**Background**
Small sewage works, powder handlers and filter plants need a steady stream of clean air at low pressure. They run day and night, often with no fitter on site. We want to offer them a rotary lobe positive displacement blower: speed sets its flow and the connected line sets its pressure. Filter, silencer, check valve and relief valve belong to the pipework.

**Goals**
- Sweep at least 480 m³/h at 1,750 rpm, and run at up to 2,500 rpm.
- Work continuously at up to 0.85 bar above atmosphere.
- Put no lubricant into the air.
- Run 15,000 hours between overhauls.
- Let a fitter open the drive end on site with hand tools, without hammering on the shafts.

**Constraints**
- Both ports are 2 1/2-8 NPT (ASME B1.20.1), inlet on top and outlet straight below. The outlet pipe drops through the base frame.
- Drive is by coupling or V-belt, with a side pull of up to 1,800 N at the middle of the shaft end.
- A second shaft end, 28 mm in diameter and 42 mm long, is needed at the opposite end for light auxiliaries.
- Overall size is at most 520 mm along the shafts, 420 mm wide and 360 mm high. Mass is at most 110 kg with everything supplied.
- Plant rooms are dusty, at -10 to 40 °C.
- Volume is 600 a year. Works cost should stay under €1,800.
- We have turning, milling, boring, broaching, gear hobbing, cylindrical grinding, welding, heat treatment, painting and assembly. Gear-tooth grinding is sent out. Regular suppliers include forges, iron, steel and aluminium foundries, sheet and plate cutters, plastics moulders, seal and gasket makers, and the usual catalogue houses.

The designer's answer:

**What the air asks of the machine**

480 m³/h at 1,750 rpm is 4.6 litres a turn. A relief valve overshoots before it holds, so I size for 0.98 bar, not 0.85. The rotors chosen below sweep about 5.2 litres a turn. Torque is then 98,000 Pa x 0.0052 m³ / 2π, about 81 N m. I take 82 N m, and allow 69 N m as the peak on one rotor. For the belt I take 2,000 N.

Heat matters as much as force. At 0.85 bar and 40 °C inlet, compression warms the air by 85,000 / (1.13 x 1,005), about 75 K, before any leakage. Outlet air passes 115 °C, and the rotors run hotter than the casing. I allow a difference of 50 K.

**Two lobes on 125 mm centres**

Two-lobe rotors turn a quarter turn out of step and carry four pockets each turn. Centre distance settles the size. Scaled to 150 mm, the 375 mm width becomes 450 mm, over the limit. Scaled to 100 mm, the rotor waist shrinks to about 44 mm and leaves 2 mm of iron round a 40 mm shaft seat. At 125 mm the tip circle is 194 mm, the waist 55 mm and the chamber 162 mm long.

Each casing bore seals the tips over 205 degrees. Opposite tips stand 180 degrees apart, so one always separates inlet from outlet.

**Running gaps that survive the heat**

Nothing in the chamber may rub, because it has no oil. The cold gaps are 0.22 mm from tip to casing, 0.26 mm between lobes, and 0.12 and 0.23 mm at the gear and drive ends. The rotors are fixed lengthwise at the gear end and grow toward the drive end.

Grey iron rotors grow 162 x 11e-6 x 50 = 0.09 mm, which leaves 0.14 mm. Aluminium would be lighter but grows 0.19 mm and leaves 0.04 mm. Iron also suits the cost target, so casing, head plates, covers, feet and rotors are all sand-cast iron. Bored-out lobes and pockets round the casing save about 14 kg; without them the blower would weigh about 110 kg, right at the mass limit.

**A chamber open at both ends**

A casing with one end cast in would save a joint, but a cutter could not pass through. I leave both ends open and close them with head plates, each held by eight M10 rim screws and placed by two dowels. Pressure pushes each plate with about 0.098 MPa x 53,500 mm² = 5.2 kN, little for those screws. The plates seat metal to metal, since a gasket there would alter the end gaps.

**Bearings for a belt that pulls sideways**

Both shafts are 42CrMo4 with a bearing at each end. At the brief's limits, gas puts up to 1.4 kN on each bearing, and the belt adds 2.4 kN at the drive end. A 6207 ball bearing, rated about 27 kN, would last (27/3.8)³ million turns there, or 2,400 hours at 2,500 rpm. A roller bearing of the same size, rated about 50 kN, lasts (50/3.8)^(10/3) million turns, about 36,000 hours. The driven shaft has no belt, so a 6207 serves it: under about 1.6 kN from gas and gear it lasts (27/1.6)³ million turns, about 32,000 hours. Double-row 3207 bearings at the gear end hold each shaft lengthwise, and a shim beside each sets the end gap.

The drive end is 24 mm in diameter with an 8 x 7 x 50 key. At its shoulder the belt bends it with 2,000 N x 40 mm, which is 59 MPa, with 30 MPa of torsion.

**Timing that can be set by feeler**

Two equal gears of module 2.5 and 50 teeth fit the 125 mm centres. A plain keyed gear would fix the phase by the sum of all keyway errors. Instead the gear sits on a 1:10 taper, and its key has 1 mm of play. The key finds the right tooth, feelers between the lobes set the angle, and a locknut at 130 N m draws the gear home. At a friction of 0.12 the nut pulls about 29 kN, and the taper holds 29 / 0.17 x 0.12 x 15.8 mm, about 320 N m.

Backlash is 0.13 mm, which moves the lobe flanks only 0.09 mm, so teeth touch before lobes do. The gears are 16MnCr5, hobbed and carburized. Grinding the teeth outside would reduce scatter, but the cost target decides against it for 1,200 gears a year.

**Keeping oil out of the air**

The gears and their bearings run in splashed oil. An oil sump at the drive end would put a level glass and drain behind the pulley, so that end takes grease.

At each of the four shaft passages a close throat meets the chamber, then a vent to atmosphere, then a lip seal. The throat's gap is π x 45 x 0.1 = 14 mm². The smallest vent, 7 mm across, has 38 mm², so pressure escapes before it reaches the seal. The seals are fluoroelastomer because of the outlet temperature.

**Opening it without a hammer**

Both shafts pass through the drive end cover and have a shoulder 18 mm outside it. A 12 mm laser-cut steel plate bears on both shoulders, and eight M10 screws draw the head plate 18 mm. That clears the dowels, which stand 10 mm proud, and the ball bearing's 17 mm journal. The plate is supplied fitted and must come off before the blower runs.

**Making 600 a year**

Castings carry draft and are machined only where they seat, seal or run. Bearing and seal seats in a head plate share one set-up. Shafts are turned from bar and ground. Gears are also turned from bar; forging dies do not pay yet. The puller plate and the bearing clamp plates are laser cut, and the gasket is die cut. Bearings, seals, keys, nuts, screws and oil and grease fittings are catalogue items.

**Order of assembly**

1. Press each rotor and seal sleeve onto its shaft.
2. Screw the gear head plate, with seals, and its feet to the casing. Slide in the rotors a quarter turn apart.
3. Add the drive head plate and its feet, and level all four feet on a flat plate.
4. Gauge and fit the shims, then the bearings, nuts and clamp plates. Measure the end gaps.
5. Fit and time the gears, then lock their nuts.
6. Fit gasket, covers and drive key. Fill with oil and grease, turn by hand and test.
7. Fit the puller plate.

**Check against the brief**

- Swept flow: met, about 546 m³/h at 1,750 rpm. Delivered flow after leakage is to be tested.
- 0.85 bar continuous: strength is met by calculation at 0.98 bar. The tapers hold 320 N m against 69, the gear teeth see under 100 MPa at the root where case-hardened steel stands about 400, and the shaft's factor is given under belt pull. Hot running gaps are to be tested.
- 2,500 rpm: to be tested. Air then passes the 66 mm ports at about 64 m/s, which costs some pressure.
- No lubricant in the air: to be tested.
- 15,000 hours: bearings met by calculation. The shortest-lived is the drive shaft's double-row bearing: rated about 40 kN and carrying about 2.7 kN from gas, belt and gear, it lasts (40/2.7)³ million turns, about 22,000 hours at 2,500 rpm. Gear teeth and seals are to be tested.
- Opening on site: met in the layout, pull to be tested. The casing must be propped first, because the feet at that end are screwed on through the head plate. The roller bearing's inner ring stays on the shaft and needs an ordinary puller.
- Ports: met, 2 1/2-8 NPT, 72.7 mm across the thread at the face, inlet on top and outlet straight below.
- Belt pull: met by calculation for the bearings and the shaft, whose circlip groove has the least reserve, an estimated fatigue factor of 1.7. The feet are to be tested: 4.2 kN on the worst one, 39 mm from its back, gives about 62 MPa across its screw seats. This load sets the back at 18 mm, with 10 mm under the screw heads. At half of both, with the load 30 mm out, the stress would be about 190 MPa, which leaves grey iron little reserve, and a foot that breaks lets the running blower tip.
- Second shaft end: open. It stands 45 mm clear of the cover, but the last 4.5 mm is a lead-in, so only about 41 of the 42 mm asked for has the full 28 mm diameter. The shaft must grow by 1 mm, unless the buyer agrees to count the lead-in.
- Size: met, 456 x 375 x 325 mm against 520 x 420 x 360 mm.
- Mass: met, about 96 kg with the puller plate.
- Plant room: paint chosen for it; to be tested. The outer shaft seals have no dust lip yet, and should change to form AS, which has one.
- Cost: not costed; it must be added up against the €1,800 before release. Iron castings, unground teeth and catalogue parts serve it.

Known trade-offs: unground teeth may stray from the intended backlash by an estimated 0.036 mm after hardening. The 24 mm shaft end does not take 7/8 in pulleys that some sites hold. The vents lose a little air all the time.

design.py (build123d, millimetres) builds the pieces and their assembly, and ends with product, the parts list, where each made piece names the folder of its shop programs. Its other words: bodies: what moves as one, the first standing still; joins: how the copies of a body hold; joints: a tree, each at 0 in the pose drawn; after: joints that move first; flexible: thin and springy; couples: gears, screws, belts and cables; order: each copy with the way it comes from, and how far; show: about six seconds of the product at work; comes_out: pulls right out; yearly: how many are made in a year; spec: the ratings, loads, sizes and flows of such a product. Part 1 of 2:

FILE: design.py
"""Rotary lobe blower: two involute rotors in a ribbed iron casing, timed by spur gears, with its puller plate fitted.

Pieces lie with Z along the shafts, X across them and Y up. At each end, heights count outward from the casing's end face."""
from math import acos, cos, degrees, pi, radians, sin, tan

from build123d import *


# Timing gears and rotors
MODULE, TEETH = 2.5, 50  # a quarter turn is 12.5 teeth, so equal gears with a tooth along the lobes mesh
CENTRES = MODULE * TEETH
PITCH_R = CENTRES / 2
AXIS_HEIGHT, POSE = 200, 50
PRESSURE_ANGLE, BACKLASH, ROOT_ROUND, GEAR_WIDTH = 20, 0.13, 0.5, 18
TIMING_PLAY = 1  # a gear's keyway is this much wider than its key, so it can be set 1.4 degrees each way
GEAR_Z, HUB_D, HUB_PROUD, HUB_ROUND = 49.5, 68, 2.5, 1.2  # the hub is set forward, clear of the bearing's nut
DRAW_D, DRAW_R = 10, 26  # two threads for drawing a gear off; one takes the tab washer's nose
LOBE_ANGLE, LOBE_GAP, GEAR_END_GAP, DRIVE_END_GAP = 45, 0.26, 0.12, 0.23  # a shim, chosen by depth gauge, sets the gap at the gear end
LOBE_R = pi / 4 * PITCH_R * cos(radians(LOBE_ANGLE))
LOBE_HOLE_D, LOBE_HOLE_X = 50, 60  # bored true to the shaft seat, so the rotor is in balance

# Casing
DRAFT, FILLET, ROUND, EDGE = 1.5, 3, 2, 0.5
LENGTH, RIM_R, WALL_R = 162, 125, 111
HALF = LENGTH / 2
ROTOR_LENGTH = LENGTH - GEAR_END_GAP - DRIVE_END_GAP
BORE_R, BORE_FLAT = 97.3, 95  # each bore seals the lobe tips over 205 degrees
POCKETS, POCKET_ARC, RIB_DRAFT = [(-33, 28), (0, 22), (33, 28)], 183, 9
PORT_D, PORT_PITCH, PORT_TAPER = 72.7, 25.4 / 8, 1 / 16  # 2 1/2-8 NPT (ASME B1.20.1), at the face
PORT_THREAD, PORT_FLAT, PORT_TURNS = 0.8 * PORT_PITCH, 0.12, 10
TOOLING_D, TOOLING_X, TOOLING_Y = 8.5, 46, 106  # long screws hold the casing here while it is bored

# Head plates
FLANGE, RIM_SCREW_R, RIM_SCREW_ANGLES, TOP_SCREW_X = 12, 113, (-24, 24, 68), 24
SEAT_Z, ROOT_Z, SPOT_D, DOWEL_ANGLE = 11, 8, 24, 54
HOUSING_R, HOUSING_TOP, CONE_R, CONE_TOP, CONE_ANGLE = 59, 62, 94, 21, 13
LUG_X, LUG_WIDTH, LUG_TOP, LUG_FRONT_Y, LUG_BACK_Y, GREASE_Y = 55, 25, 33, 82, 95, 70
SIDE_LUG_X, SIDE_LUG_WIDTH, SIDE_LUG_TOP = 150, 30, 35
GEAR_LUG_X, GEAR_LUG_Y, GEAR_LUG_TOP = 55, (94, 118), 36
HOLLOW, HOLLOW_DEPTH = (32, 48), 44
SUMP_INNER_R, SUMP_TOP, BOSS_D = 66, 22, 102
PRY_D, PRY_R, PRY_DEPTH = 16, 94, 4  # two notches in the sump's rim, to lever the cover off its gasket
THROAT_D, THROAT, VENT_ROOM_D, RELIEF_D = 45.2, 2.5, 56, 64  # the close throat passes less air than its vent
VENT_BAY_D, VENT_BAY, DRIVE_VENT_ANGLE, GEAR_VENT_ANGLE = 50, 20, -90, -45  # each vent room reaches out to meet its drilling
VENT_RIB, VENT_RIB_R = (90, 30, 10), 78  # covers the vent at the gear end
GEAR_VENT_Z, DRIVE_VENT_Z, DRIVE_VENT_TILT = 8, 21, 18
FEED_Z, FEED_TILT = 26.5, 8  # the grease feed is drilled from the lug's slope, and its nipple closes that mouth
GREASE_OUT_AT = (47, -58, 55.5)  # grease comes in behind each bearing and leaves in front of it
# A drilling is (diameter, depth), with (thread, depth) if its mouth is tapped
GEAR_VENT, DRIVE_VENT, GREASE_FEED, GREASE_OUT = (11, 84), (7, 50), (7, 56, 8, 8), (5, 28, 6, 8)

# Bearings 3207, 6207 and NU207 (ISO 15), lip seals (DIN 3760: bore, outside), circlip, shims (DIN 988), nuts
BEARING_D, BEARING_OD, BEARING_WIDTH, RACE_D, ROLLER_RACE_D = 35, 72, 17, 47, 44
DOUBLE_ROW_WIDTH = 27  # clamped inside and out, it holds a rotor lengthwise within 0.04
OVERSIZE = 0.01  # of k5 journals and m6 dowels
JOURNAL_D = BEARING_D + OVERSIZE
GEAR_BEARING_Z, DRIVE_BEARING_Z, FLOAT = 14, 35, 1
CLAMP_Z = GEAR_BEARING_Z + DOUBLE_ROW_WIDTH
BOSS_TOP = CLAMP_Z - 0.2  # the outer rings stand proud, so the clamp plates squeeze them
CLAMP_OD, CLAMP_PCD, CLAMP_THICK = 102, 86, 3
SEAL_Z, SEAL_WIDTH, LIP_GRIP = 5.5, 7, 0.2
SEAL_SEAT, SEAT_LEAD, LIP_LEAD = 7.3, 0.6, 1.5  # depth and lead-ins to DIN 3760
INNER_SEAL, DRIVE_SEAL, TAIL_SEAL, STUB_SEAL = (45, 62), (35, 47), (28, 47), (28, 40)
CLIP, CLIP_GROOVE, SHIM = (33, 41, 1.5), 1.6, (35.1, 45, 0.5)
BEARING_NUT, TAB_WASHER = (BEARING_D, 52, 9), (31, 63, 1.6)  # KMK 7 and DIN 432
NUT_THREAD, NUT_PITCH, NUT_FLATS, NUT_WIDTH = 30, 1.5, 41, 8
HUB_Z = GEAR_Z + HUB_PROUD
WASHER_Z = HUB_Z + GEAR_WIDTH

# Shafts; a key is (width, height, length, radius of its seat's floor, middle from the casing's middle)
ROTOR_BORE, ROTOR_GRIP = 40, 0.02  # the rotor is pressed up to a collar, and a seal sleeve is pressed on behind it
PILOT_D, PILOT_LENGTH, INSET = 39.95, 20, 1  # the rotor slides onto its key before the fit bites
ROTOR_RELIEF_D, ROTOR_RELIEF = 40.5, 18  # the bore is relieved over the pilot
SLEEVE_BORE, SLEEVE_LENGTH = 36, 35.5
RING_Z = SLEEVE_LENGTH - DRIVE_END_GAP
CLIP_Z = RING_Z + BEARING_WIDTH
JOURNAL_END, LAND_D = 58, 34.9  # the roller bearing slides over the seal's land
TAPER, TAPER_Z, TAPER_END, TAPER_GRIP = 1 / 10, 51, 68.5, 0.04  # the locknut, at 130 N m, draws the gear 0.4 up its seat
GEAR_BORE, THREAD_END, UNDERCUT, UNDERCUT_DEPTH = 32.5, 82, 3, 1.15
DRIVE_D, DRIVE_END, TAIL_D = 24, 154, 16
END_ROUND = 2  # at the shoulders that the puller plate bears on
STUB_D, STUB_END = 28, 140  # ISO/R 775 shaft end, 28 x 42
STUB_KEY = (8, 7, 36, 10, 198)  # DIN 6885 keyseat, left empty on this spare end
DRIVE_KEY, DRIVE_KEY_ANGLE = (8, 7, 50, 8, -208), -90  # DIN 6885
ROTOR_KEY, GEAR_KEY, KEY_PLAY, KEY_GRIP = (12, 8, 140, 15, -7), (8, 7, 14, 12, 141), 0.3, 0.03  # DIN 6885

# Covers
SUMP_R, COVER_DEPTH, COVER_ROUND = 92, 55, 15
GASKET, GASKET_SQUEEZE, COVER_WALL, COVER_BOSS, BOSS_RIM = 0.4, 0.04, 7, 4, 9
DOME, DOME_ROOM = (42, 29, 17), (38, 27.5, 14)  # over each locknut
COVER_Z, COVER_TOP, DOME_TOP = SUMP_TOP + GASKET - GASKET_SQUEEZE, COVER_DEPTH + COVER_BOSS, COVER_DEPTH + DOME[2]
COVER_SCREW_R, COVER_SCREW_ANGLE, COVER_SCREW_X, COVER_SEAT, COVER_BORE_D = 78, 36, 45, 43, 15
COLUMN_D, COLUMN_FILLET = 18, 5
BREATHER_AT, BREATHER_D, GLASS_AT, GLASS_D = (0, 56), 16, (0, -50), 20  # oil to the middle of the glass wets the teeth
DRAIN_D, DRAIN_Y, DRAIN_Z, OIL_PITCH, OIL_THREAD = 12, 99, 20, 1.5, 10
END_COVER_R, END_COVER, SPIGOT_D, SPIGOT_PLAY, SEAL_LIP, SEAL_CLEAR = 56, 7, 71.9, 0.15, 2, 6
END_SCREW_R, END_BORE_D, NOTCH_WIDTH, NOTCH_Z = 46, 11, 20, 10  # a notch in each spigot lets the spent grease out
SPIGOT = HOUSING_TOP - DRIVE_BEARING_Z - BEARING_WIDTH

# Feet and puller plate
FOOT_X, FOOT_WIDTH, FOOT_HEIGHT, FOOT_LENGTH, FOOT_BACK, FOOT_SOLE = 73, 76, 102, 57, 18, 10
GUSSET, GUSSET_HEIGHT, GUSSET_LENGTH = 10, 68, 42
SLOT_WIDTH, SLOT_LENGTH, SLOT_Z = 12, 22, 39  # for M10 holding-down bolts
FOOT_SCREW_Y, FOOT_SCREW_PITCH, FOOT_BORE_D, FOOT_SEAT = 112, 28, 18, 10  # the play of the screws lets the feet be levelled
PULLER, PULLER_Z, PULLER_CORNER, PULLER_HOLE_D = (270, 230, 12), 87, 3, 12
PULLER_SCREW_X, PULLER_SCREW_Y = (-88, -22, 22, 88), (38, -38)
PULLER_TOP = PULLER_Z + PULLER[2]

# Screws (thread, length), their heads (diameter, height, socket), their tapped holes (thread, depth) and dowels
RIM_SCREW, PULLER_SCREW = (10, 25), (10, 50)
FOOT_SCREW, COVER_SCREW, CLAMP_SCREW, END_SCREW, GREASE_SCREW = (10, 35), (8, 55), (6, 12), (6, 12), (6, 6)
NIPPLE, NIPPLE_PROUD, GREASE_PITCH = (8, 6.5), 2, 1  # a taper thread, tight before its hexagon seats
FOOT_HEAD, COVER_HEAD, END_HEAD = (16, 6, 7), (13, 8, 6), (10, 4, 4)
RIM_THREAD, COVER_THREAD, CLAMP_THREAD, END_THREAD, GREASE_THREAD = (10, 18), (8, 13.5), (6, 11), (6, 11), (6, 8)
PULLER_THREAD = (10, 34)  # deep enough for a pull of 18
PITCH, CLEARANCE = {6: 1, 8: 1.25, 10: 1.5}, {6: 6.6, 8: 9, 10: 11}
DOWEL_D, DOWEL_SLIP_D, DOWEL_LENGTH, DOWEL_DEPTH = 8, 8.03, 20, 12  # tight in one piece, sliding in the one that comes off


def round_ends(r, *angles):
    """Points at these angles on both round ends of an oval."""
    return [(side * (PITCH_R + r * cos(radians(a))), r * sin(radians(a))) for side in (1, -1) for a in angles]


SHAFTS = [(PITCH_R, 0), (-PITCH_R, 0)]
RIM_HOLES = round_ends(RIM_SCREW_R, *RIM_SCREW_ANGLES) + [(x * TOP_SCREW_X, RIM_SCREW_R) for x in (-1, 1)]
RIM_DOWELS = round_ends(RIM_SCREW_R, DOWEL_ANGLE, -DOWEL_ANGLE)[1:3]
FOOT_HOLES = [(x + way * FOOT_SCREW_PITCH / 2, -FOOT_SCREW_Y) for x in (-FOOT_X, FOOT_X) for way in (-1, 1)]
TOOLING_HOLES = [(x * TOOLING_X, y * TOOLING_Y) for x in (-1, 1) for y in (-1, 1)]
PULLER_HOLES = [(x, y) for y in PULLER_SCREW_Y for x in PULLER_SCREW_X]
COVER_HOLES = round_ends(COVER_SCREW_R, -COVER_SCREW_ANGLE, COVER_SCREW_ANGLE)
COVER_HOLES += [(x * COVER_SCREW_X, y * COVER_SCREW_R) for y in (1, -1) for x in (-1, 1)]
COVER_DOWELS, END_HOLES = round_ends(COVER_SCREW_R, 0), round_ends(END_SCREW_R, -90, 0, 90)
PRY_NOTCHES = round_ends(PRY_R, COVER_SCREW_ANGLE, -COVER_SCREW_ANGLE)[::3]
CLAMP_PATTERN = [(CLAMP_PCD / 2 * cos(radians(a)), CLAMP_PCD / 2 * sin(radians(a))) for a in range(45, 360, 90)]
CLAMP_HOLES = [(x + u, v) for x, _ in SHAFTS for u, v in CLAMP_PATTERN]
UP, DOWN = (Align.CENTER, Align.CENTER, Align.MIN), (Align.CENTER, Align.CENTER, Align.MAX)


def level(z):
    return Plane.XY.offset(z)


def at(points, z):
    return Locations(*[(x, y, z) for x, y in points])


def polar(r, angle):
    return Vector(r, 0).rotate(Axis.Z, angle)


def oval(r, mode=Mode.ADD):
    SlotCenterToCenter(CENTRES, 2 * r, mode=mode)


def tap_drill(d, depth):
    """Diameter and depth of the drilled hole under a thread."""
    return round(d - PITCH[d], 1), depth + 2 * PITCH[d]


def tapped(d, depth):
    core, deep = tap_drill(d, depth)
    CounterBoreHole(core / 2, d / 2, depth, deep)


def drilled(mouths, d, depth, thread=0, thread_depth=0):
    with Locations(*mouths):
        Hole(d / 2, depth)
        with Locations((0, 0, -depth)):
            Cone(0, d / 2, 0.3 * d, align=DOWN, mode=Mode.SUBTRACT)
        if thread:
            Hole(thread / 2, thread_depth)


def seal_lead_in(d):
    Cone(d / 2, d / 2 + SEAT_LEAD, SEAT_LEAD / tan(radians(30)), align=DOWN, mode=Mode.SUBTRACT)


def casing_casting(length):
    """The outside of the casing: three pockets round each end leave two ribs between the flanges."""
    with BuildPart() as pockets:
        depth, over = RIM_R - WALL_R, 2 * FILLET
        with BuildSketch(Plane.XZ.rotated((0, 0, -POCKET_ARC / 2))):
            for z, width in POCKETS:
                with Locations((WALL_R + (depth + over) / 2, z)):
                    Trapezoid(width + 2 * over * tan(radians(RIB_DRAFT)), depth + over, 90 - RIB_DRAFT, rotation=90)
        revolve(axis=Axis.Z, revolution_arc=POCKET_ARC)
        fillet(pockets.edges(), FILLET)
    with BuildPart() as casting:
        with BuildSketch():
            oval(RIM_R)
        extrude(amount=length / 2, both=True)
        with PolarLocations(PITCH_R, 2):
            add(pockets.part, mode=Mode.SUBTRACT)
        fillet(casting.edges(Select.NEW), ROUND)
    return casting.part


def port_groove(turn):
    """One turn of the pipe thread, counted from the face down its taper."""
    r, z, deep = (PORT_D - turn * PORT_PITCH * PORT_TAPER) / 2, RIM_R - turn * PORT_PITCH, PORT_THREAD + 0.05
    with BuildPart() as groove:
        with BuildLine():
            Helix(PORT_PITCH, PORT_PITCH, r, (0, 0, z), cone_angle=degrees(PORT_TAPER / 2))
        with BuildSketch(Plane.XZ), Locations((r - deep / 2, z)):
            Trapezoid(PORT_FLAT + 2 * deep * tan(radians(30)), deep, 60, rotation=-90)
        sweep(is_frenet=True)
    return groove.part


def make_casing():
    grooves = [port_groove(turn) for turn in range(PORT_TURNS + 1)]
    with BuildPart() as casing:
        add(casing_casting(LENGTH))
        with BuildSketch():
            with Locations(*SHAFTS):
                Circle(BORE_R)
            Rectangle(CENTRES, 2 * BORE_FLAT)
        extrude(amount=HALF, both=True, mode=Mode.SUBTRACT)
        with Locations(Rot(90, 0, 0), Rot(-90, 0, 0)):
            Cone((PORT_D - PORT_TAPER * RIM_R) / 2 - PORT_THREAD, PORT_D / 2 - PORT_THREAD, RIM_R, align=UP, mode=Mode.SUBTRACT)
            for groove in grooves:
                add(groove, mode=Mode.SUBTRACT)
        with Locations(*TOOLING_HOLES):
            Hole(TOOLING_D / 2, HALF)
        for end in (Pos(0, 0, HALF), Rot(0, 180, 0) * Pos(0, 0, HALF)):
            with Locations(end), Locations(*RIM_HOLES, *FOOT_HOLES):
                tapped(*RIM_THREAD)
            with Locations(end), Locations(*RIM_DOWELS):
                Hole(DOWEL_D / 2, DOWEL_DEPTH)
    return casing.part


def spokes(angle):
    """A place at each shaft, with X at this angle on its round end."""
    return [Pos(PITCH_R, 0) * Rot(0, 0, angle), Pos(-PITCH_R, 0) * Rot(0, 0, 180 - angle)]


def lug_mouths(way, z, tilt):
    """Places on the sloping sides of the upper (1) or lower (-1) lugs."""
    y = LUG_BACK_Y - (LUG_BACK_Y - LUG_FRONT_Y) * (z - ROOT_Z) / (LUG_TOP - ROOT_Z)
    return [Pos(x, way * y, z) * Rot(way * (tilt - 90), 0, 0) for x in (LUG_X, -LUG_X)]


GREASE_FEEDS, DRIVE_VENTS = lug_mouths(1, FEED_Z, FEED_TILT), lug_mouths(-1, DRIVE_VENT_Z, DRIVE_VENT_TILT)
GREASE_PLUGS = [(LUG_X, GREASE_Y), (-LUG_X, GREASE_Y)]
GREASE_OUTS = [Pos(way * GREASE_OUT_AT[0], *GREASE_OUT_AT[1:]) * Rot(90, 0, 0) for way in (1, -1)]
GEAR_VENTS = [place * Pos(RIM_R, 0, GEAR_VENT_Z) * Rot(0, 90, 0) for place in spokes(GEAR_VENT_ANGLE)]


def shaft_bore(bearing_z):
    """Steps (diameter, floor) from the air chamber outward: throat, vent room, seal seat, lubricant room, bearing seat."""
    return [(THROAT_D, 0), (VENT_ROOM_D, THROAT), (INNER_SEAL[1], SEAL_Z), (RELIEF_D, SEAL_Z + SEAL_SEAT), (BEARING_OD, bearing_z)]


def head_plate(casting, bearing_z, top, vent_angle):
    """The machining that both head plates share."""
    with BuildPart() as plate:
        add(casting)
        for d, floor in shaft_bore(bearing_z):
            with at(SHAFTS, floor):
                Cylinder(d / 2, top, align=UP, mode=Mode.SUBTRACT)
        with BuildSketch(level(THROAT)), Locations(*spokes(vent_angle)), Locations((VENT_BAY / 2, 0)):
            SlotCenterToCenter(VENT_BAY, VENT_BAY_D)
        extrude(amount=SEAL_Z - THROAT, mode=Mode.SUBTRACT)
        with at(SHAFTS, SEAL_Z + SEAL_SEAT):
            seal_lead_in(INNER_SEAL[1])
        with at(SHAFTS, top):
            Cone(BEARING_OD / 2, BEARING_OD / 2 + EDGE, EDGE, align=DOWN, mode=Mode.SUBTRACT)
        with Locations((0, -AXIS_HEIGHT, SEAT_Z)):
            Box(CENTRES + 2 * RIM_R, 2 * (FOOT_HEIGHT + EDGE), FLANGE, align=UP, mode=Mode.SUBTRACT)
        with at(RIM_HOLES, SEAT_Z):
            Cylinder(SPOT_D / 2, FLANGE, align=UP, mode=Mode.SUBTRACT)
        with Locations(*RIM_HOLES, *FOOT_HOLES):
            Hole(CLEARANCE[RIM_SCREW[0]] / 2, FLANGE)
        with Locations(*RIM_DOWELS):
            Hole(DOWEL_SLIP_D / 2, FLANGE)
    return plate.part


def flange():
    with BuildPart() as rim:
        with BuildSketch():
            oval(RIM_R)
        extrude(amount=FLANGE, taper=DRAFT)
        fillet(rim.edges().group_by(Axis.Z)[-1], ROUND)
    return rim.part


def lug(width, y0, y1, top, y_top=None, base=ROOT_Z):
    """A drafted block from y0 to y1; with y_top its upper side slopes."""
    with BuildPart() as block:
        lean = (top - base) * tan(radians(DRAFT))
        for z, inset, end in ((base, 0, y1), (top, lean, y_top or y1 - lean)):
            with BuildSketch(level(z)), Locations((0, y0 + inset)):
                Rectangle(width - 2 * inset, end - y0 - inset, align=(Align.CENTER, Align.MIN))
        loft(ruled=True)
        fillet(block.edges().filter_by_position(Axis.Z, base + 1, top), ROUND)
    return block.part


def drive_plate_casting():
    """Flange, shallow cone and oval bearing housing, with two grease lugs above, two vent lugs below and a lug at each side."""
    with BuildPart() as housing:
        with BuildSketch(level(ROOT_Z)):
            oval(HOUSING_R)
        extrude(amount=HOUSING_TOP - ROOT_Z, taper=DRAFT)
        sloping = lug(LUG_WIDTH, 1, LUG_BACK_Y, LUG_TOP, LUG_FRONT_Y)
        side_lugs = Rot(0, 0, 90) * lug(SIDE_LUG_WIDTH, -SIDE_LUG_X, SIDE_LUG_X, SIDE_LUG_TOP)
        for lugs in ([Pos(x, 0) * Rot(0, 0, angle) * sloping for x in (LUG_X, -LUG_X) for angle in (0, 180)], side_lugs):
            add(lugs)
            fillet(housing.edges(Select.NEW), FILLET)
    with BuildPart() as casting:
        add(flange())
        with BuildSketch(level(FLANGE)):
            oval(CONE_R)
        extrude(amount=CONE_TOP - FLANGE, taper=90 - CONE_ANGLE)
        add(housing.part)
        fillet(casting.edges(Select.NEW), ROUND)
        with BuildSketch(level(HOUSING_TOP)):
            RectangleRounded(*HOLLOW, 3 * FILLET)
        extrude(amount=-HOLLOW_DEPTH, taper=2 * DRAFT, mode=Mode.SUBTRACT)
        fillet(casting.edges(Select.LAST).group_by(Axis.Z)[0], FILLET)
    return casting.part


def make_drive_head_plate():
    """Each grease feed has a nipple that faces up and a second, plugged mouth on the lug's end."""
    with BuildPart() as plate:
        add(head_plate(drive_plate_casting(), DRIVE_BEARING_Z, HOUSING_TOP, DRIVE_VENT_ANGLE))
        for places, z, size in ((PULLER_HOLES, HOUSING_TOP, PULLER_THREAD), (END_HOLES, HOUSING_TOP, END_THREAD), (GREASE_PLUGS, LUG_TOP, GREASE_THREAD)):
            with at(places, z):
                tapped(*size)
        drilled(GREASE_FEEDS, *GREASE_FEED)
        drilled(GREASE_OUTS, *GREASE_OUT)
        drilled(DRIVE_VENTS, *DRIVE_VENT)
    return plate.part


def gear_plate_casting():
    """Flange with the sump's rim, two bearing bosses, and two lugs that stand over the gear cover."""
    with BuildPart() as walls:
        with BuildSketch(level(ROOT_Z)):
            oval(SUMP_R)
        extrude(amount=SUMP_TOP - ROOT_Z, taper=DRAFT)
        with Locations((GEAR_LUG_X, 0), (-GEAR_LUG_X, 0)):
            add(lug(LUG_WIDTH, COVER_SCREW_R, GEAR_LUG_Y[1], GEAR_LUG_TOP))
        with BuildSketch(level(SUMP_TOP)):
            Rectangle(2 * CENTRES, 2 * GEAR_LUG_Y[0])
        extrude(amount=GEAR_LUG_TOP, taper=-DRAFT, mode=Mode.SUBTRACT)
        with BuildSketch(level(SUMP_TOP)):
            oval(SUMP_INNER_R)
        extrude(amount=-SUMP_TOP, taper=2 * DRAFT, mode=Mode.SUBTRACT)
        with BuildSketch(level(ROOT_Z)), Locations(*SHAFTS):
            Circle(BOSS_D / 2)
        extrude(amount=BOSS_TOP - ROOT_Z, taper=DRAFT)
    with BuildPart() as casting:
        add(flange())
        add(walls.part)
        fillet(casting.edges(Select.NEW), FILLET)
        with BuildSketch(level(ROOT_Z)), Locations(*spokes(GEAR_VENT_ANGLE)), Locations((VENT_RIB_R, 0)):
            Rectangle(*VENT_RIB[:2])
        extrude(amount=VENT_RIB[2], taper=45)
    return casting.part

def make_gear_head_plate():
    with BuildPart() as plate:
        add(head_plate(gear_plate_casting(), GEAR_BEARING_Z, BOSS_TOP, GEAR_VENT_ANGLE))
        with at(COVER_HOLES, SUMP_TOP):
            tapped(*COVER_THREAD)
        with at(COVER_DOWELS, SUMP_TOP):
            Hole(DOWEL_D / 2, DOWEL_DEPTH)
        with at(CLAMP_HOLES, BOSS_TOP):
            tapped(*CLAMP_THREAD)
        with at(PRY_NOTCHES, SUMP_TOP):
            Hole(PRY_D / 2, PRY_DEPTH)
        drilled(GEAR_VENTS, *GEAR_VENT)
    return plate.part


def flank(angle, grow=-LOBE_GAP / 2):
    """The point of a lobe's involute that meshes at this angle of the pitch circle: 0 at the tip's arc, 90 at the waist's."""
    return polar(PITCH_R, angle) + polar(LOBE_R * (1 - angle / 45) + grow, angle + 90 - LOBE_ANGLE)


def rotor_outline(grow=-LOBE_GAP / 2):
    """Tip and waist are arcs about points of the pitch circle, joined by involutes."""
    with BuildSketch() as outline:
        with BuildLine():
            RadiusArc((PITCH_R + LOBE_R + grow, 0), flank(0, grow), -LOBE_R - grow)
            Spline(*[flank(a, grow) for a in range(0, 91, 3)])
            RadiusArc(flank(90, grow), (0, PITCH_R - LOBE_R + grow), LOBE_R - grow)
            mirror(about=Plane.YZ)
            mirror(about=Plane.XZ)
        make_face()
    return outline.sketch


def keyway(key, play=0):
    width, height, _, floor, _ = key
    with BuildSketch() as section:
        RectangleRounded(floor + height + KEY_PLAY, width + play, EDGE, align=(Align.MIN, Align.CENTER))
    return section.sketch


def make_rotor():
    with BuildPart() as rotor:
        extrude(rotor_outline(), ROTOR_LENGTH, dir=(0, 0, 1))
        with Locations((0, 0, ROTOR_LENGTH)):
            CounterSinkHole(ROTOR_BORE / 2, ROTOR_BORE / 2 + EDGE, counter_sink_angle=90)
        Hole(ROTOR_RELIEF_D / 2, ROTOR_RELIEF)
        with PolarLocations(LOBE_HOLE_X, 2):
            Hole(LOBE_HOLE_D / 2)
        extrude(keyway(ROTOR_KEY), ROTOR_LENGTH, mode=Mode.SUBTRACT)
    return rotor.part


def stepped(start, *steps):
    """A profile as (radius, z), from the rotor outward: each step (diameter, end, lead) closes with a lead-in of 1 in 3."""
    points = []
    for (d, end, lead), (after, *_) in zip(steps, [*steps[1:], [0]]):
        points += [(d / 2, start), (d / 2, end - 3 * lead), (max(d / 2 - lead, after / 2), end)]
        start = end
    return list(dict.fromkeys(points))


def taper_point(z):
    return (GEAR_BORE + TAPER_GRIP - TAPER * (z - HUB_Z)) / 2, z


SHOULDER_Z, ROTOR_STOP, GEAR_JOURNAL_END = GEAR_BEARING_Z - SHIM[2], GEAR_END_GAP - LENGTH, CLAMP_Z - UNDERCUT
SEATS = [(ROTOR_BORE + ROTOR_GRIP, -INSET - PILOT_LENGTH, EDGE), (PILOT_D, -INSET, EDGE), (SLEEVE_BORE + ROTOR_GRIP, RING_Z - INSET, 2 * EDGE)]
DRIVE_HALF = stepped(ROTOR_STOP, *SEATS, (JOURNAL_D, JOURNAL_END, EDGE), (LAND_D, PULLER_Z, LIP_LEAD), (DRIVE_D, DRIVE_END, EDGE))
TAIL_HALF = stepped(ROTOR_STOP, *SEATS, (JOURNAL_D, CLIP_Z, EDGE), (TAIL_SEAL[0], PULLER_Z, LIP_LEAD), (TAIL_D, PULLER_TOP + 3 * EDGE, EDGE))
GEAR_HALF = stepped(-GEAR_END_GAP, (INNER_SEAL[0], SHOULDER_Z, EDGE)) + [
    (JOURNAL_D / 2, SHOULDER_Z), (JOURNAL_D / 2, GEAR_JOURNAL_END), (BEARING_D / 2, CLAMP_Z), (BEARING_D / 2, TAPER_Z - 1),
    taper_point(TAPER_Z), taper_point(TAPER_END), (NUT_THREAD / 2, TAPER_END), (NUT_THREAD / 2, THREAD_END - 1), (STUB_D / 2, THREAD_END)]
STUB_HALF = GEAR_HALF[:-1] + stepped(THREAD_END, (STUB_D, STUB_END, LIP_LEAD))
SHAFT_THREADS = [(NUT_THREAD, TAPER_END, THREAD_END), (BEARING_D, GEAR_JOURNAL_END, TAPER_Z)]


def make_seal_sleeve():
    """Shuts the rotor in, carries the inner seal's lip, and is the shoulder of the bearing at the drive end."""
    with BuildPart() as sleeve:
        with BuildSketch(Plane.XZ):
            Polygon((SLEEVE_BORE / 2, 0), *stepped(0, (INNER_SEAL[0], SLEEVE_LENGTH, LIP_LEAD)), (SLEEVE_BORE / 2, SLEEVE_LENGTH), align=None)
        revolve(axis=Axis.Z)
    return sleeve.part


def key_place(key, angle=0):
    """The floor of a keyseat, on a shaft whose lobes lie along X."""
    return Rot(0, 0, angle) * Pos(key[3], 0, key[4]) * Rot(0, 90, 0)


def make_key(key, grip=0):
    with BuildPart() as part:
        with BuildSketch():
            SlotOverall(key[2] - grip, key[0] - grip)
        extrude(amount=key[1])
        chamfer(part.edges().group_by(Axis.Z)[-1], KEY_PLAY)
    return part.part


def shaft(drive_half, gear_half, end_key, end_angle, clips=()):
    with BuildPart() as part:
        points = [(r, -HALF - z) for r, z in drive_half[::-1]] + [(r, HALF + z) for r, z in gear_half]
        grooves = [(d - 2 * UNDERCUT_DEPTH, UNDERCUT, HALF + z) for d, z, _ in SHAFT_THREADS]
        grooves += [(CLIP[0], CLIP_GROOVE, -HALF - z - CLIP_GROOVE) for z in clips]
        with BuildSketch(Plane.XZ):
            Polygon((0, points[0][1]), *points, (0, points[-1][1]), align=None)
            fillet(vertices().sort_by_distance((0, -HALF - PULLER_Z))[0], END_ROUND)
            for d, width, z in grooves:
                with Locations((d / 2, z)):
                    Rectangle(d, width, align=Align.MIN, mode=Mode.SUBTRACT)
        revolve(axis=Axis.Z)
        for key, angle in ((ROTOR_KEY, 0), (GEAR_KEY, 0), (end_key, end_angle)):
            add(key_place(key, angle) * make_key(key, KEY_GRIP), mode=Mode.SUBTRACT)
    return part.part


def make_drive_shaft():
    return shaft(DRIVE_HALF, GEAR_HALF, DRIVE_KEY, DRIVE_KEY_ANGLE, [CLIP_Z])


def make_driven_shaft():
    return shaft(TAIL_HALF, STUB_HALF, STUB_KEY, 0)


def tooth_flank(r):
    """The point at radius r on the upper flank of the tooth that lies on X."""
    normal = radians(PRESSURE_ANGLE)
    here = acos(PITCH_R * cos(normal) / r)
    return polar(r, degrees((pi * MODULE - BACKLASH) / 2 / CENTRES + tan(normal) - normal - tan(here) + here))


def make_timing_gear():
    """The key finds the right tooth, feelers between the lobes set the timing, and the taper then holds four times the peak torque."""
    root_r, tip_r = PITCH_R - 1.25 * MODULE, PITCH_R + MODULE
    with BuildSketch() as tooth:
        with BuildLine():
            ThreePointArc(*[tooth_flank(r) for r in (root_r, PITCH_R, tip_r)])
            RadiusArc(tooth_flank(tip_r), (tip_r, 0), tip_r)
            Line(tooth_flank(root_r), (root_r - MODULE, 0))
            mirror(about=Plane.XZ)
        make_face()
    with BuildPart() as gear:
        with BuildSketch():
            Circle(root_r)
            with PolarLocations(0, TEETH):
                add(tooth.sketch)
            fillet([v for v in vertices() if Vector(v).length < PITCH_R], ROOT_ROUND)
        extrude(amount=GEAR_WIDTH)
        with Locations((0, 0, GEAR_WIDTH)):
            Cylinder(HUB_D / 2, HUB_PROUD, align=UP)
        fillet(gear.edges(Select.LAST).group_by(Axis.Z)[0].sort_by(SortBy.LENGTH)[-1], HUB_ROUND)
        Cylinder(HUB_D / 2, HUB_PROUD, align=UP, mode=Mode.SUBTRACT)
        fillet(gear.edges(Select.LAST).group_by(Axis.Z)[-1], HUB_ROUND)
        with Locations((0, 0, HUB_PROUD)):
            Cone(GEAR_BORE / 2, (GEAR_BORE - TAPER * GEAR_WIDTH) / 2, GEAR_WIDTH, align=UP, mode=Mode.SUBTRACT)
        extrude(keyway(GEAR_KEY, TIMING_PLAY), HUB_PROUD + GEAR_WIDTH, mode=Mode.SUBTRACT)
        with PolarLocations(DRAW_R, 2, 90):
            Hole(DRAW_D / 2)
    return gear.part


def sump_room():
    """The room inside the gear cover, which passes round a column at each screw and dowel."""
    with BuildPart() as room:
        with BuildSketch():
            oval(SUMP_R - COVER_WALL)
        extrude(amount=COVER_DEPTH - COVER_WALL, taper=DRAFT)
        with Locations(*COVER_HOLES, *COVER_DOWELS):
            Cone(COLUMN_D / 2, COLUMN_D / 2 + COVER_DEPTH * tan(radians(DRAFT)), COVER_DEPTH, align=UP, mode=Mode.SUBTRACT)
        fillet(room.edges(Select.NEW).filter_by_position(Axis.Z, 1, COVER_DEPTH - COVER_WALL - 1), 2 * FILLET)
        fillet(room.edges().group_by(Axis.Z)[-1], COLUMN_FILLET)
        with at(SHAFTS, COVER_DEPTH - COVER_WALL):
            Cone(*DOME_ROOM, align=UP)
        fillet(room.edges(Select.LAST).filter_by(GeomType.CIRCLE), FILLET)
    return room.part


OIL_HOLES = {"breather": (BREATHER_AT, BREATHER_D), "sight glass": (GLASS_AT, GLASS_D)}


def gear_cover_outside():
    with BuildPart() as casting:
        with BuildSketch():
            oval(SUMP_R)
        extrude(amount=COVER_DEPTH, taper=DRAFT)
        fillet(casting.edges().group_by(Axis.Z)[-1], COVER_ROUND)
        with BuildSketch(level(COVER_DEPTH)):
            for place, d in OIL_HOLES.values():
                with Locations(place):
                    Circle(d / 2 + BOSS_RIM)
        extrude(amount=COVER_BOSS, taper=45)
        add(lug(2 * DRAIN_D, -DRAIN_Y, COVER_WALL - SUMP_R, DRAIN_Z + DRAIN_D, base=0))
        fillet(casting.edges(Select.NEW).filter_by_position(Axis.Z, 1, COVER_DEPTH), FILLET)
        with at(SHAFTS, COVER_DEPTH):
            Cone(*DOME, align=UP)
        fillet(casting.edges(Select.LAST).group_by(Axis.Z)[0], FILLET)
    return casting.part


def make_gear_cover():
    with BuildPart() as cover:
        add(gear_cover_outside())
        add(sump_room(), mode=Mode.SUBTRACT)
        with at(COVER_HOLES, COVER_DEPTH):
            CounterBoreHole(CLEARANCE[COVER_SCREW[0]] / 2, COVER_BORE_D / 2, COVER_DEPTH - COVER_SEAT, COVER_DEPTH)
        with Locations(*COVER_DOWELS):
            Hole(DOWEL_SLIP_D / 2, COVER_DEPTH)
        with at(SHAFTS[1:], DOME_TOP):
            CounterBoreHole((STUB_SEAL[1] - SEAL_CLEAR) / 2, STUB_SEAL[1] / 2, SEAL_SEAT, DOME_TOP)
            seal_lead_in(STUB_SEAL[1])
        for place, d in OIL_HOLES.values():
            with Locations(place):
                Hole(d / 2, COVER_TOP)
        with Locations(Plane.XZ.offset(DRAIN_Y)), Locations((0, DRAIN_Z)):
            Hole(DRAIN_D / 2, 2 * DRAIN_D)
    return cover.part


def make_gasket():
    with BuildPart() as gasket:
        with BuildSketch():
            oval(SUMP_R)
            oval(SUMP_INNER_R, Mode.SUBTRACT)
            with Locations(*COVER_HOLES, *COVER_DOWELS):
                Circle(CLEARANCE[COVER_SCREW[0]] / 2, mode=Mode.SUBTRACT)
        extrude(amount=GASKET)
    return gasket.part


SPIGOTS = list(zip(SHAFTS, (END_COVER + SPIGOT - FLOAT, END_COVER + SPIGOT - SPIGOT_PLAY)))
END_COVER_BORE = [(DRIVE_SEAL[1] - SEAL_CLEAR, 0), (DRIVE_SEAL[1], SEAL_LIP), (RELIEF_D, SEAL_LIP + SEAL_SEAT)]
NOTCHES = [(way * GREASE_OUT_AT[0], SPIGOT_D / 4) for way in (1, -1)]


def end_cover_flange(z0, z1):
    with BuildPart() as flange:
        with BuildSketch(level(z0)):
            oval(END_COVER_R - z0 * tan(radians(DRAFT)))
        extrude(amount=z1 - z0, taper=DRAFT)
    return flange.part


def make_drive_end_cover():
    """Z points inward. The long spigot shuts in the roller bearing's outer ring; the short one lets the ball bearing float."""
    with BuildPart() as cover:
        add(end_cover_flange(0, END_COVER))
        for place, top in SPIGOTS:
            with Locations(place):
                Cylinder(SPIGOT_D / 2, top, align=UP)
        for d, floor in END_COVER_BORE:
            with at(SHAFTS, floor):
                Cylinder(d / 2, END_COVER + SPIGOT, align=UP, mode=Mode.SUBTRACT)
        with at(SHAFTS, SEAL_LIP + SEAL_SEAT):
            seal_lead_in(DRIVE_SEAL[1])
        with at(NOTCHES, NOTCH_Z):
            Box(NOTCH_WIDTH, SPIGOT_D / 2, SPIGOT, align=UP, mode=Mode.SUBTRACT)
        with Locations(*PULLER_HOLES):
            Hole(CLEARANCE[PULLER_SCREW[0]] / 2, END_COVER)
        with Locations(Rot(180, 0, 0)), Locations(*END_HOLES):
            CounterBoreHole(CLEARANCE[END_SCREW[0]] / 2, END_BORE_D / 2, END_HEAD[1], END_COVER)
    return cover.part


def foot_casting():
    """An angle with a gusset at each side, drawn from the sand along Z; Y = 0 is the sole."""
    lean = FOOT_LENGTH * tan(radians(DRAFT))
    with BuildPart() as bay:
        with BuildSketch(level(FOOT_BACK)), Locations((0, FOOT_SOLE + lean)):
            Rectangle(FOOT_WIDTH - 2 * GUSSET, FOOT_HEIGHT, align=(Align.CENTER, Align.MIN))
        extrude(amount=FOOT_LENGTH, taper=-DRAFT)
        fillet(bay.edges(), FILLET)
    with BuildPart() as casting:
        sole_top = lambda z: (FOOT_SOLE + lean * (1 - (z - FOOT_BACK) / FOOT_LENGTH), z)
        with BuildSketch(Plane.YZ):
            Polygon((0, 0), (FOOT_HEIGHT, 0), (FOOT_HEIGHT - EDGE, FOOT_BACK), (GUSSET_HEIGHT, FOOT_BACK),
                    sole_top(GUSSET_LENGTH), sole_top(FOOT_LENGTH), (0, FOOT_LENGTH), align=None)
        extrude(amount=FOOT_WIDTH, both=True)
        with BuildSketch(Plane.XZ):
            Trapezoid(FOOT_WIDTH, FOOT_LENGTH, 90 - DRAFT, align=(Align.CENTER, Align.MIN))
        extrude(amount=-FOOT_HEIGHT, mode=Mode.INTERSECT)
        add(bay.part, mode=Mode.SUBTRACT)
    return casting.part


def make_foot():
    with BuildPart() as foot:
        add(foot_casting())
        with BuildSketch(Plane.XZ), Locations((0, SLOT_Z)):
            SlotOverall(SLOT_LENGTH, SLOT_WIDTH, rotation=90)
        extrude(amount=-2 * FOOT_SOLE, mode=Mode.SUBTRACT)
        with Locations((0, AXIS_HEIGHT - FOOT_SCREW_Y, FOOT_BACK)), GridLocations(FOOT_SCREW_PITCH, 0, 2, 1):
            CounterBoreHole(CLEARANCE[FOOT_SCREW[0]] / 2, FOOT_BORE_D / 2, FOOT_BACK - FOOT_SEAT)
    return foot.part


KEY_PASS = Vector(SHAFTS[1]) + polar(DRIVE_D / 2, 180 - POSE - DRIVE_KEY_ANGLE)  # lets the plate over the drive key
PULLER_BORES = [((KEY_PASS.X, KEY_PASS.Y), PULLER_HOLE_D), *zip(SHAFTS, (TAIL_D + 2 * END_ROUND, DRIVE_D + 2 * END_ROUND))]


def make_puller_plate():
    """A service tool, off while the blower runs. It bears on a shoulder of each shaft, and its screws draw the head plate and bearings off."""
    with BuildPart() as plate:
        with BuildSketch():
            RectangleRounded(*PULLER[:2], PULLER_CORNER)
            with Locations(*PULLER_HOLES):
                Circle(PULLER_HOLE_D / 2, mode=Mode.SUBTRACT)
            for place, d in PULLER_BORES:
                with Locations(place):
                    Circle(d / 2, mode=Mode.SUBTRACT)
        extrude(amount=PULLER[2])
    return plate.part


def ring(bore, outside, length):
    with BuildPart() as part:
        Cylinder(outside / 2, length, align=UP)
        Hole(bore / 2)
    return part.part


def make_clamp_plate():
    with BuildPart() as plate:
        add(ring(RELIEF_D, CLAMP_OD, CLAMP_THICK))
        with Locations(*CLAMP_PATTERN):
            Hole(CLEARANCE[CLAMP_SCREW[0]] / 2)
    return plate.part


# Bought parts

def make_hex_screw(d, length, flats=16, head=6.4):
    with BuildPart() as screw:
        with BuildSketch():
            RegularPolygon(flats / 2, 6, major_radius=False, rotation=30)
        extrude(amount=head)
        Cone(flats / 2 + head * tan(radians(60)), flats / 2 - EDGE, head, align=UP, mode=Mode.INTERSECT)
        Cylinder(d / 2, length, align=DOWN)
    return screw.part


def socketed(body, top, flats, depth):
    with BuildPart() as screw:
        add(body)
        with BuildSketch(level(top)):
            RegularPolygon(flats / 2, 6, major_radius=False)
        extrude(amount=-depth, mode=Mode.SUBTRACT)
    return screw.part


def make_cap_screw(d, length, head_d, head, flats):
    with BuildPart() as screw:
        Cylinder(head_d / 2, head, align=UP)
        Cylinder(d / 2, length, align=DOWN)
    return socketed(screw.part, head, flats, 0.6 * head)


def make_plug(d, length):
    return socketed(Cylinder(d / 2, length, align=DOWN), 0, d / 2, length / 2)


def make_fitting(d, length, flats, head, mouth, depth):
    """A hexagon fitting with a round mouth: grease nipple, relief fitting or sight glass."""
    with BuildPart() as fitting:
        add(make_hex_screw(d, length, flats, head))
        with Locations((0, 0, head)):
            Hole(mouth / 2, depth)
    return fitting.part


def make_breather():
    with BuildPart() as breather:
        add(make_hex_screw(BREATHER_D, OIL_THREAD, 19, 6))
        Cylinder(8, 14, align=UP)
        fillet(breather.edges().group_by(Axis.Z)[-1], FILLET)
        Hole(3, OIL_THREAD)
        with Locations(Plane.XZ), Locations((0, 8.5)):
            Cylinder(1, 8, align=UP, mode=Mode.SUBTRACT)
    return breather.part


def make_lip_seal(bore, outside):
    """A cased seal, open toward +Z, whose lip grips the shaft and whose rubber rim grips its seat."""
    r, rim = bore / 2, (outside + LIP_GRIP) / 2
    with BuildPart() as seal:
        with BuildSketch(Plane.XZ):
            Polygon((r + 1, 0), (rim, 0), (rim, SEAL_WIDTH), (rim - 1.5, SEAL_WIDTH), (rim - 1.5, 2), (r + 2.5, 2),
                    (r + 2, 6), (r + 0.5, 6), (r - LIP_GRIP, 5.5), (r - LIP_GRIP, 4.5), align=None)
        revolve(axis=Axis.Z)
    return seal.part


def make_circlip():
    """Without lugs, so that the rollers and the inner seal pass over it."""
    with BuildPart() as clip:
        add(ring(*CLIP))
        Box(CLIP[1], 3, CLIP[2], align=(Align.MIN, Align.CENTER, Align.MIN), mode=Mode.SUBTRACT)
    return clip.part

def make_bearing_nut():
    with BuildPart() as nut:
        add(ring(*BEARING_NUT))
        with PolarLocations(BEARING_NUT[1] / 2, 4):
            Box(4, 5, BEARING_NUT[2], align=UP, mode=Mode.SUBTRACT)
    return nut.part


def make_locknut():
    with BuildPart() as nut:
        with BuildSketch():
            RegularPolygon(NUT_FLATS / 2, 6, major_radius=False)
        extrude(amount=NUT_WIDTH)
        Hole(NUT_THREAD / 2)
    return nut.part


def make_tab_washer(nose=8):
    """Its nose stands in a hole of the gear, and its rim is folded up against a flat of the tightened nut."""
    _, outside, thick = TAB_WASHER
    beyond = (Align.CENTER, Align.MIN, Align.MIN)
    with BuildPart() as washer:
        add(ring(*TAB_WASHER))
        with Locations((0, DRAW_R)):
            Box(nose, outside, thick, align=beyond, mode=Mode.SUBTRACT)
        with Locations((0, DRAW_R, thick)):
            Box(nose, thick, nose, align=DOWN)
        with PolarLocations(0, 1, 180), Locations((0, NUT_FLATS / 2)):
            Box(outside, outside, thick, align=beyond, mode=Mode.SUBTRACT)
            Box(NUT_FLATS / 2, thick, NUT_WIDTH, align=beyond)
    return washer.part


def make_dowel():
    with BuildPart() as dowel:
        Cylinder((DOWEL_D + OVERSIZE) / 2, DOWEL_LENGTH, align=UP)
        chamfer(dowel.edges().filter_by(GeomType.CIRCLE), 0.8)
    return dowel.part


# Places
MIDDLE = Plane.YZ.location * Pos(0, AXIS_HEIGHT)
OUT_GEAR, OUT_DRIVE, FLIP = Pos(0, 0, HALF), Rot(0, 180, 0) * Pos(0, 0, HALF), Rot(180, 0, 0)
GEAR_SIDE, DRIVE_SIDE = MIDDLE * OUT_GEAR, MIDDLE * OUT_DRIVE
COVER = GEAR_SIDE * Pos(0, 0, COVER_Z)
DRIVE, DRIVEN = MIDDLE * Pos(PITCH_R, 0) * Rot(0, 0, POSE), MIDDLE * Pos(-PITCH_R, 0) * Rot(0, 0, 270 - POSE)
SIDES, SPINDLES = (GEAR_SIDE, DRIVE_SIDE), (DRIVE, DRIVEN)
GEAR_ENDS = [s * OUT_GEAR for s in SPINDLES]
ROLLER_BEARING, BALL_BEARING = [s * OUT_DRIVE * Pos(0, 0, RING_Z) for s in SPINDLES]
PULLER_SCREWS = [DRIVE_SIDE * Pos(*p, PULLER_TOP) for p in PULLER_HOLES]

if __name__ == "__main__":
    rotor, gear, foot, sleeve, clamp = make_rotor(), make_timing_gear(), make_foot(), make_seal_sleeve(), make_clamp_plate()
    inner, outer = ring(BEARING_D, RACE_D, DOUBLE_ROW_WIDTH), ring(RACE_D + 0.1, BEARING_OD, DOUBLE_ROW_WIDTH)
    seal, shim, dowel = make_lip_seal(*INNER_SEAL), ring(*SHIM), make_dowel()
    bearing_nut, washer, nut = make_bearing_nut(), make_tab_washer(), make_locknut()
    rotor_key, gear_key = make_key(ROTOR_KEY), make_key(GEAR_KEY)
    nipple, relief, plug = make_fitting(*NIPPLE, 9, 3, 6, 2), make_fitting(*GREASE_SCREW, 8, 6, 3, 2), make_plug(*GREASE_SCREW)
    rim_screw, puller_screw, clamp_screw = make_hex_screw(*RIM_SCREW), make_hex_screw(*PULLER_SCREW), make_hex_screw(*CLAMP_SCREW, 10, 4)
    foot_screw, cover_screw, end_screw = make_cap_screw(*FOOT_SCREW, *FOOT_HEAD), make_cap_screw(*COVER_SCREW, *COVER_HEAD), make_cap_screw(*END_SCREW, *END_HEAD)
    end_seal_z = HOUSING_TOP - SEAL_LIP + SEAL_WIDTH
    assembly = Compound(children=[
        MIDDLE * make_casing(),  # Casing-1
        GEAR_SIDE * make_gear_head_plate(),  # Gear head plate-1
        DRIVE_SIDE * make_drive_head_plate(),  # Drive head plate-1
        DRIVE * make_drive_shaft(),  # Drive shaft-1
        DRIVEN * make_driven_shaft(),  # Driven shaft-1
        *[s * Pos(0, 0, DRIVE_END_GAP - HALF) * rotor for s in SPINDLES],  # Rotor
        *[s * OUT_DRIVE * Pos(0, 0, -DRIVE_END_GAP) * sleeve for s in SPINDLES],  # Seal sleeve
        *[end * Pos(0, 0, GEAR_Z) * gear for end in GEAR_ENDS],  # Timing gear
        *[GEAR_SIDE * Pos(*p, CLAMP_Z) * clamp for p in SHAFTS],  # Clamp plate
        GEAR_SIDE * Pos(0, 0, SUMP_TOP) * make_gasket(),  # Gasket-1
        COVER * make_gear_cover(),  # Gear cover-1
        DRIVE_SIDE * Pos(0, 0, HOUSING_TOP + END_COVER) * FLIP * make_drive_end_cover(),  # Drive end cover-1
        *[side * Pos(x, -AXIS_HEIGHT, SEAT_Z) * foot for side in SIDES for x in (-FOOT_X, FOOT_X)],  # Foot
        DRIVE_SIDE * Pos(0, 0, PULLER_Z) * make_puller_plate(),  # Puller plate-1
        *[end * Pos(0, 0, GEAR_BEARING_Z) * inner for end in GEAR_ENDS],  # Double-row bearing inner ring
        *[end * Pos(0, 0, GEAR_BEARING_Z) * outer for end in GEAR_ENDS],  # Double-row bearing outer ring
        BALL_BEARING * ring(BEARING_D, RACE_D, BEARING_WIDTH),  # Ball bearing inner ring-1
        BALL_BEARING * ring(RACE_D + 0.1, BEARING_OD, BEARING_WIDTH),  # Ball bearing outer ring-1
        ROLLER_BEARING * ring(BEARING_D, ROLLER_RACE_D, BEARING_WIDTH),  # Roller bearing inner ring-1
        DRIVE * OUT_DRIVE * Pos(0, 0, DRIVE_BEARING_Z) * ring(ROLLER_RACE_D + 0.1, BEARING_OD, BEARING_WIDTH),  # Roller bearing outer ring-1
        DRIVE * OUT_DRIVE * Pos(0, 0, CLIP_Z) * make_circlip(),  # Circlip-1
        *[end * Pos(0, 0, SHOULDER_Z) * shim for end in GEAR_ENDS],  # Shim
        *[end * Pos(0, 0, CLAMP_Z) * bearing_nut for end in GEAR_ENDS],  # Bearing nut
        *[end * Pos(0, 0, WASHER_Z) * washer for end in GEAR_ENDS],  # Tab washer
        *[end * Pos(0, 0, WASHER_Z + TAB_WASHER[2]) * nut for end in GEAR_ENDS],  # Locknut
        *[s * key_place(ROTOR_KEY) * rotor_key for s in SPINDLES],  # Rotor key
        *[s * key_place(GEAR_KEY) * gear_key for s in SPINDLES],  # Gear key
        DRIVE * key_place(DRIVE_KEY, DRIVE_KEY_ANGLE) * make_key(DRIVE_KEY),  # Drive key-1
        *[side * Pos(*p, SEAL_Z) * seal for side in SIDES for p in SHAFTS],  # Inner lip seal
        DRIVE_SIDE * Pos(*SHAFTS[1], end_seal_z) * FLIP * make_lip_seal(*DRIVE_SEAL),  # Drive lip seal-1
        DRIVE_SIDE * Pos(*SHAFTS[0], end_seal_z) * FLIP * make_lip_seal(*TAIL_SEAL),  # Tail lip seal-1
        COVER * Pos(*SHAFTS[1], DOME_TOP - SEAL_SEAT + SEAL_WIDTH) * FLIP * make_lip_seal(*STUB_SEAL),  # Cover lip seal-1
        *[side * Pos(*p, -DOWEL_LENGTH / 2) * dowel for side in SIDES for p in RIM_DOWELS],  # Dowel
        *[GEAR_SIDE * Pos(*p, SUMP_TOP - DOWEL_LENGTH / 2) * dowel for p in COVER_DOWELS],  # Dowel
        *[side * Pos(*p, SEAT_Z) * rim_screw for side in SIDES for p in RIM_HOLES],  # Rim screw
        *[side * Pos(*p, SEAT_Z + FOOT_SEAT) * foot_screw for side in SIDES for p in FOOT_HOLES],  # Foot screw
        *[place * puller_screw for place in PULLER_SCREWS],  # Puller screw
        *[DRIVE_SIDE * Pos(*p, HOUSING_TOP + END_COVER - END_HEAD[1]) * end_screw for p in END_HOLES],  # End cover screw
        *[COVER * Pos(*p, COVER_SEAT) * cover_screw for p in COVER_HOLES],  # Cover screw
        *[GEAR_SIDE * Pos(*p, CLAMP_Z + CLAMP_THICK) * clamp_screw for p in CLAMP_HOLES],  # Clamp screw
        *[DRIVE_SIDE * place * Pos(0, 0, NIPPLE_PROUD) * nipple for place in GREASE_FEEDS],  # Grease nipple
        *[DRIVE_SIDE * Pos(*p, LUG_TOP) * plug for p in GREASE_PLUGS],  # Grease plug
        *[DRIVE_SIDE * place * relief for place in GREASE_OUTS],  # Relief fitting
        COVER * Pos(*BREATHER_AT, COVER_TOP) * make_breather(),  # Breather-1
        COVER * Pos(*GLASS_AT, COVER_TOP) * make_fitting(GLASS_D, OIL_THREAD, 24, 7, 16, 2),  # Sight glass-1
        COVER * Pos(0, -DRAIN_Y, DRAIN_Z) * Rot(90, 0, 0) * make_plug(DRAIN_D, OIL_THREAD),  # Drain plug-1
    ])


def copies(name, first, last):
    return [f"{name}-{n}" for n in range(first, last + 1)]


def made(name, material, finish):
    return {name: {"folder": name.lower().replace(" ", "_"), "material": material, "finish": finish}}


def thread(d, length, pitch, male=True):
    return [{"male": male, "d": d, "pitch": pitch, "from": [0, 0, 0], "to": [0, 0, -length if male else length]}]


def put(names, way, travel):
    return {"put": names, "from": list(way), "travel": travel}


def outward(place):
    return Plane(place).z_dir


LEFT, RIGHT, BELOW, PAINT = (-1, 0, 0), (1, 0, 0), (0, 0, -1), "light grey paint"
INLET, OUTLET = ([0, 0, AXIS_HEIGHT + way * (RIM_R - 5)] for way in (1, -1))
POCKET, SHUT_IN = [0, PITCH_R + BORE_R - 10, AXIS_HEIGHT], POSE + 90
RATED_BAR, RATED_NM, ROTOR_PEAK_NM, MOTOR_NM, BELT_PULL = 0.98, 82, 69, 100, 2000  # 5.2 litres a turn; 18.5 kW at 1750 rpm on a 200 mm pulley
SHAFT_NAMES = ["Drive shaft-1", "Driven shaft-1"]
PRESSED = ["Rotor", "Rotor key", "Seal sleeve", "Timing gear", "Gear key", "Double-row bearing inner ring"]
ON_SHAFT = PRESSED + ["Shim", "Bearing nut", "Tab washer", "Locknut"]
PULLER_TRAVEL = 80
UNSCREWED = {f"puller screw {n}": 360 * PULLER_TRAVEL / PITCH[PULLER_SCREW[0]] for n in range(1, len(PULLER_HOLES) + 1)}
PULLER_OFF = {**UNSCREWED, "puller": PULLER_TRAVEL}
STEEL, RUBBER = {"material": "steel", "finish": "steel"}, {"material": "rubber FKM", "finish": "black rubber"}

product = {
    "name": "Rotary lobe blower",
    "yearly": 600,
    "pieces": {
        **made("Casing", "cast iron", PAINT), **made("Gear head plate", "cast iron", PAINT), **made("Drive head plate", "cast iron", PAINT),
        **made("Gear cover", "cast iron", PAINT), **made("Drive end cover", "cast iron", "black paint"), **made("Foot", "cast iron", PAINT),
        **made("Rotor", "cast iron", "cast iron"), **made("Seal sleeve", "alloy steel 42CrMo4", "steel"),
        **made("Timing gear", "case-hardening steel 16MnCr5", "steel"),  # carburized to 60 HRC; taper and hub are ground, the teeth are not
        **made("Drive shaft", "alloy steel 42CrMo4", "steel"), **made("Driven shaft", "alloy steel 42CrMo4", "steel"),
        **made("Puller plate", "mild steel S235", "black paint"), **made("Clamp plate", "mild steel S235", "steel"),
        **made("Gasket", "card", "card"),  # oil-proof fibre jointing
        "Double-row bearing inner ring": {"bought": "double-row angular contact ball bearing 3207 C3, 35x72x27", **STEEL},
        "Double-row bearing outer ring": {"bought": "double-row angular contact ball bearing 3207 C3, 35x72x27", **STEEL},
        "Ball bearing inner ring": {"bought": "ball bearing 6207 C3, 35x72x17", **STEEL},
        "Ball bearing outer ring": {"bought": "ball bearing 6207 C3, 35x72x17", **STEEL},
        "Roller bearing inner ring": {"bought": "cylindrical roller bearing NU207, 35x72x17", **STEEL},
        "Roller bearing outer ring": {"bought": "cylindrical roller bearing NU207, 35x72x17", **STEEL},
        "Circlip": {"bought": "inverted circlip AV 35x1.5, for a DIN 471 groove", "material": "spring steel", "finish": "blackened steel", "flexible": True},
        "Shim": {"bought": "shim washer DIN 988 35x45x0.5", **STEEL},
        "Bearing nut": {"bought": "lock nut KMK 7, M35x1.5, with locking screw", **STEEL, "threads": thread(BEARING_D, BEARING_NUT[2], NUT_PITCH, False)},
        "Locknut": {"bought": "thin hexagon nut DIN 80705 M30x1.5, tightened to 130 N m", **STEEL, "threads": thread(NUT_THREAD, NUT_WIDTH, NUT_PITCH, False)},
        "Tab washer": {"bought": "external tab washer DIN 432 for M30", **STEEL},
        "Rotor key": {"bought": "parallel key DIN 6885 A 12x8x140", **STEEL},
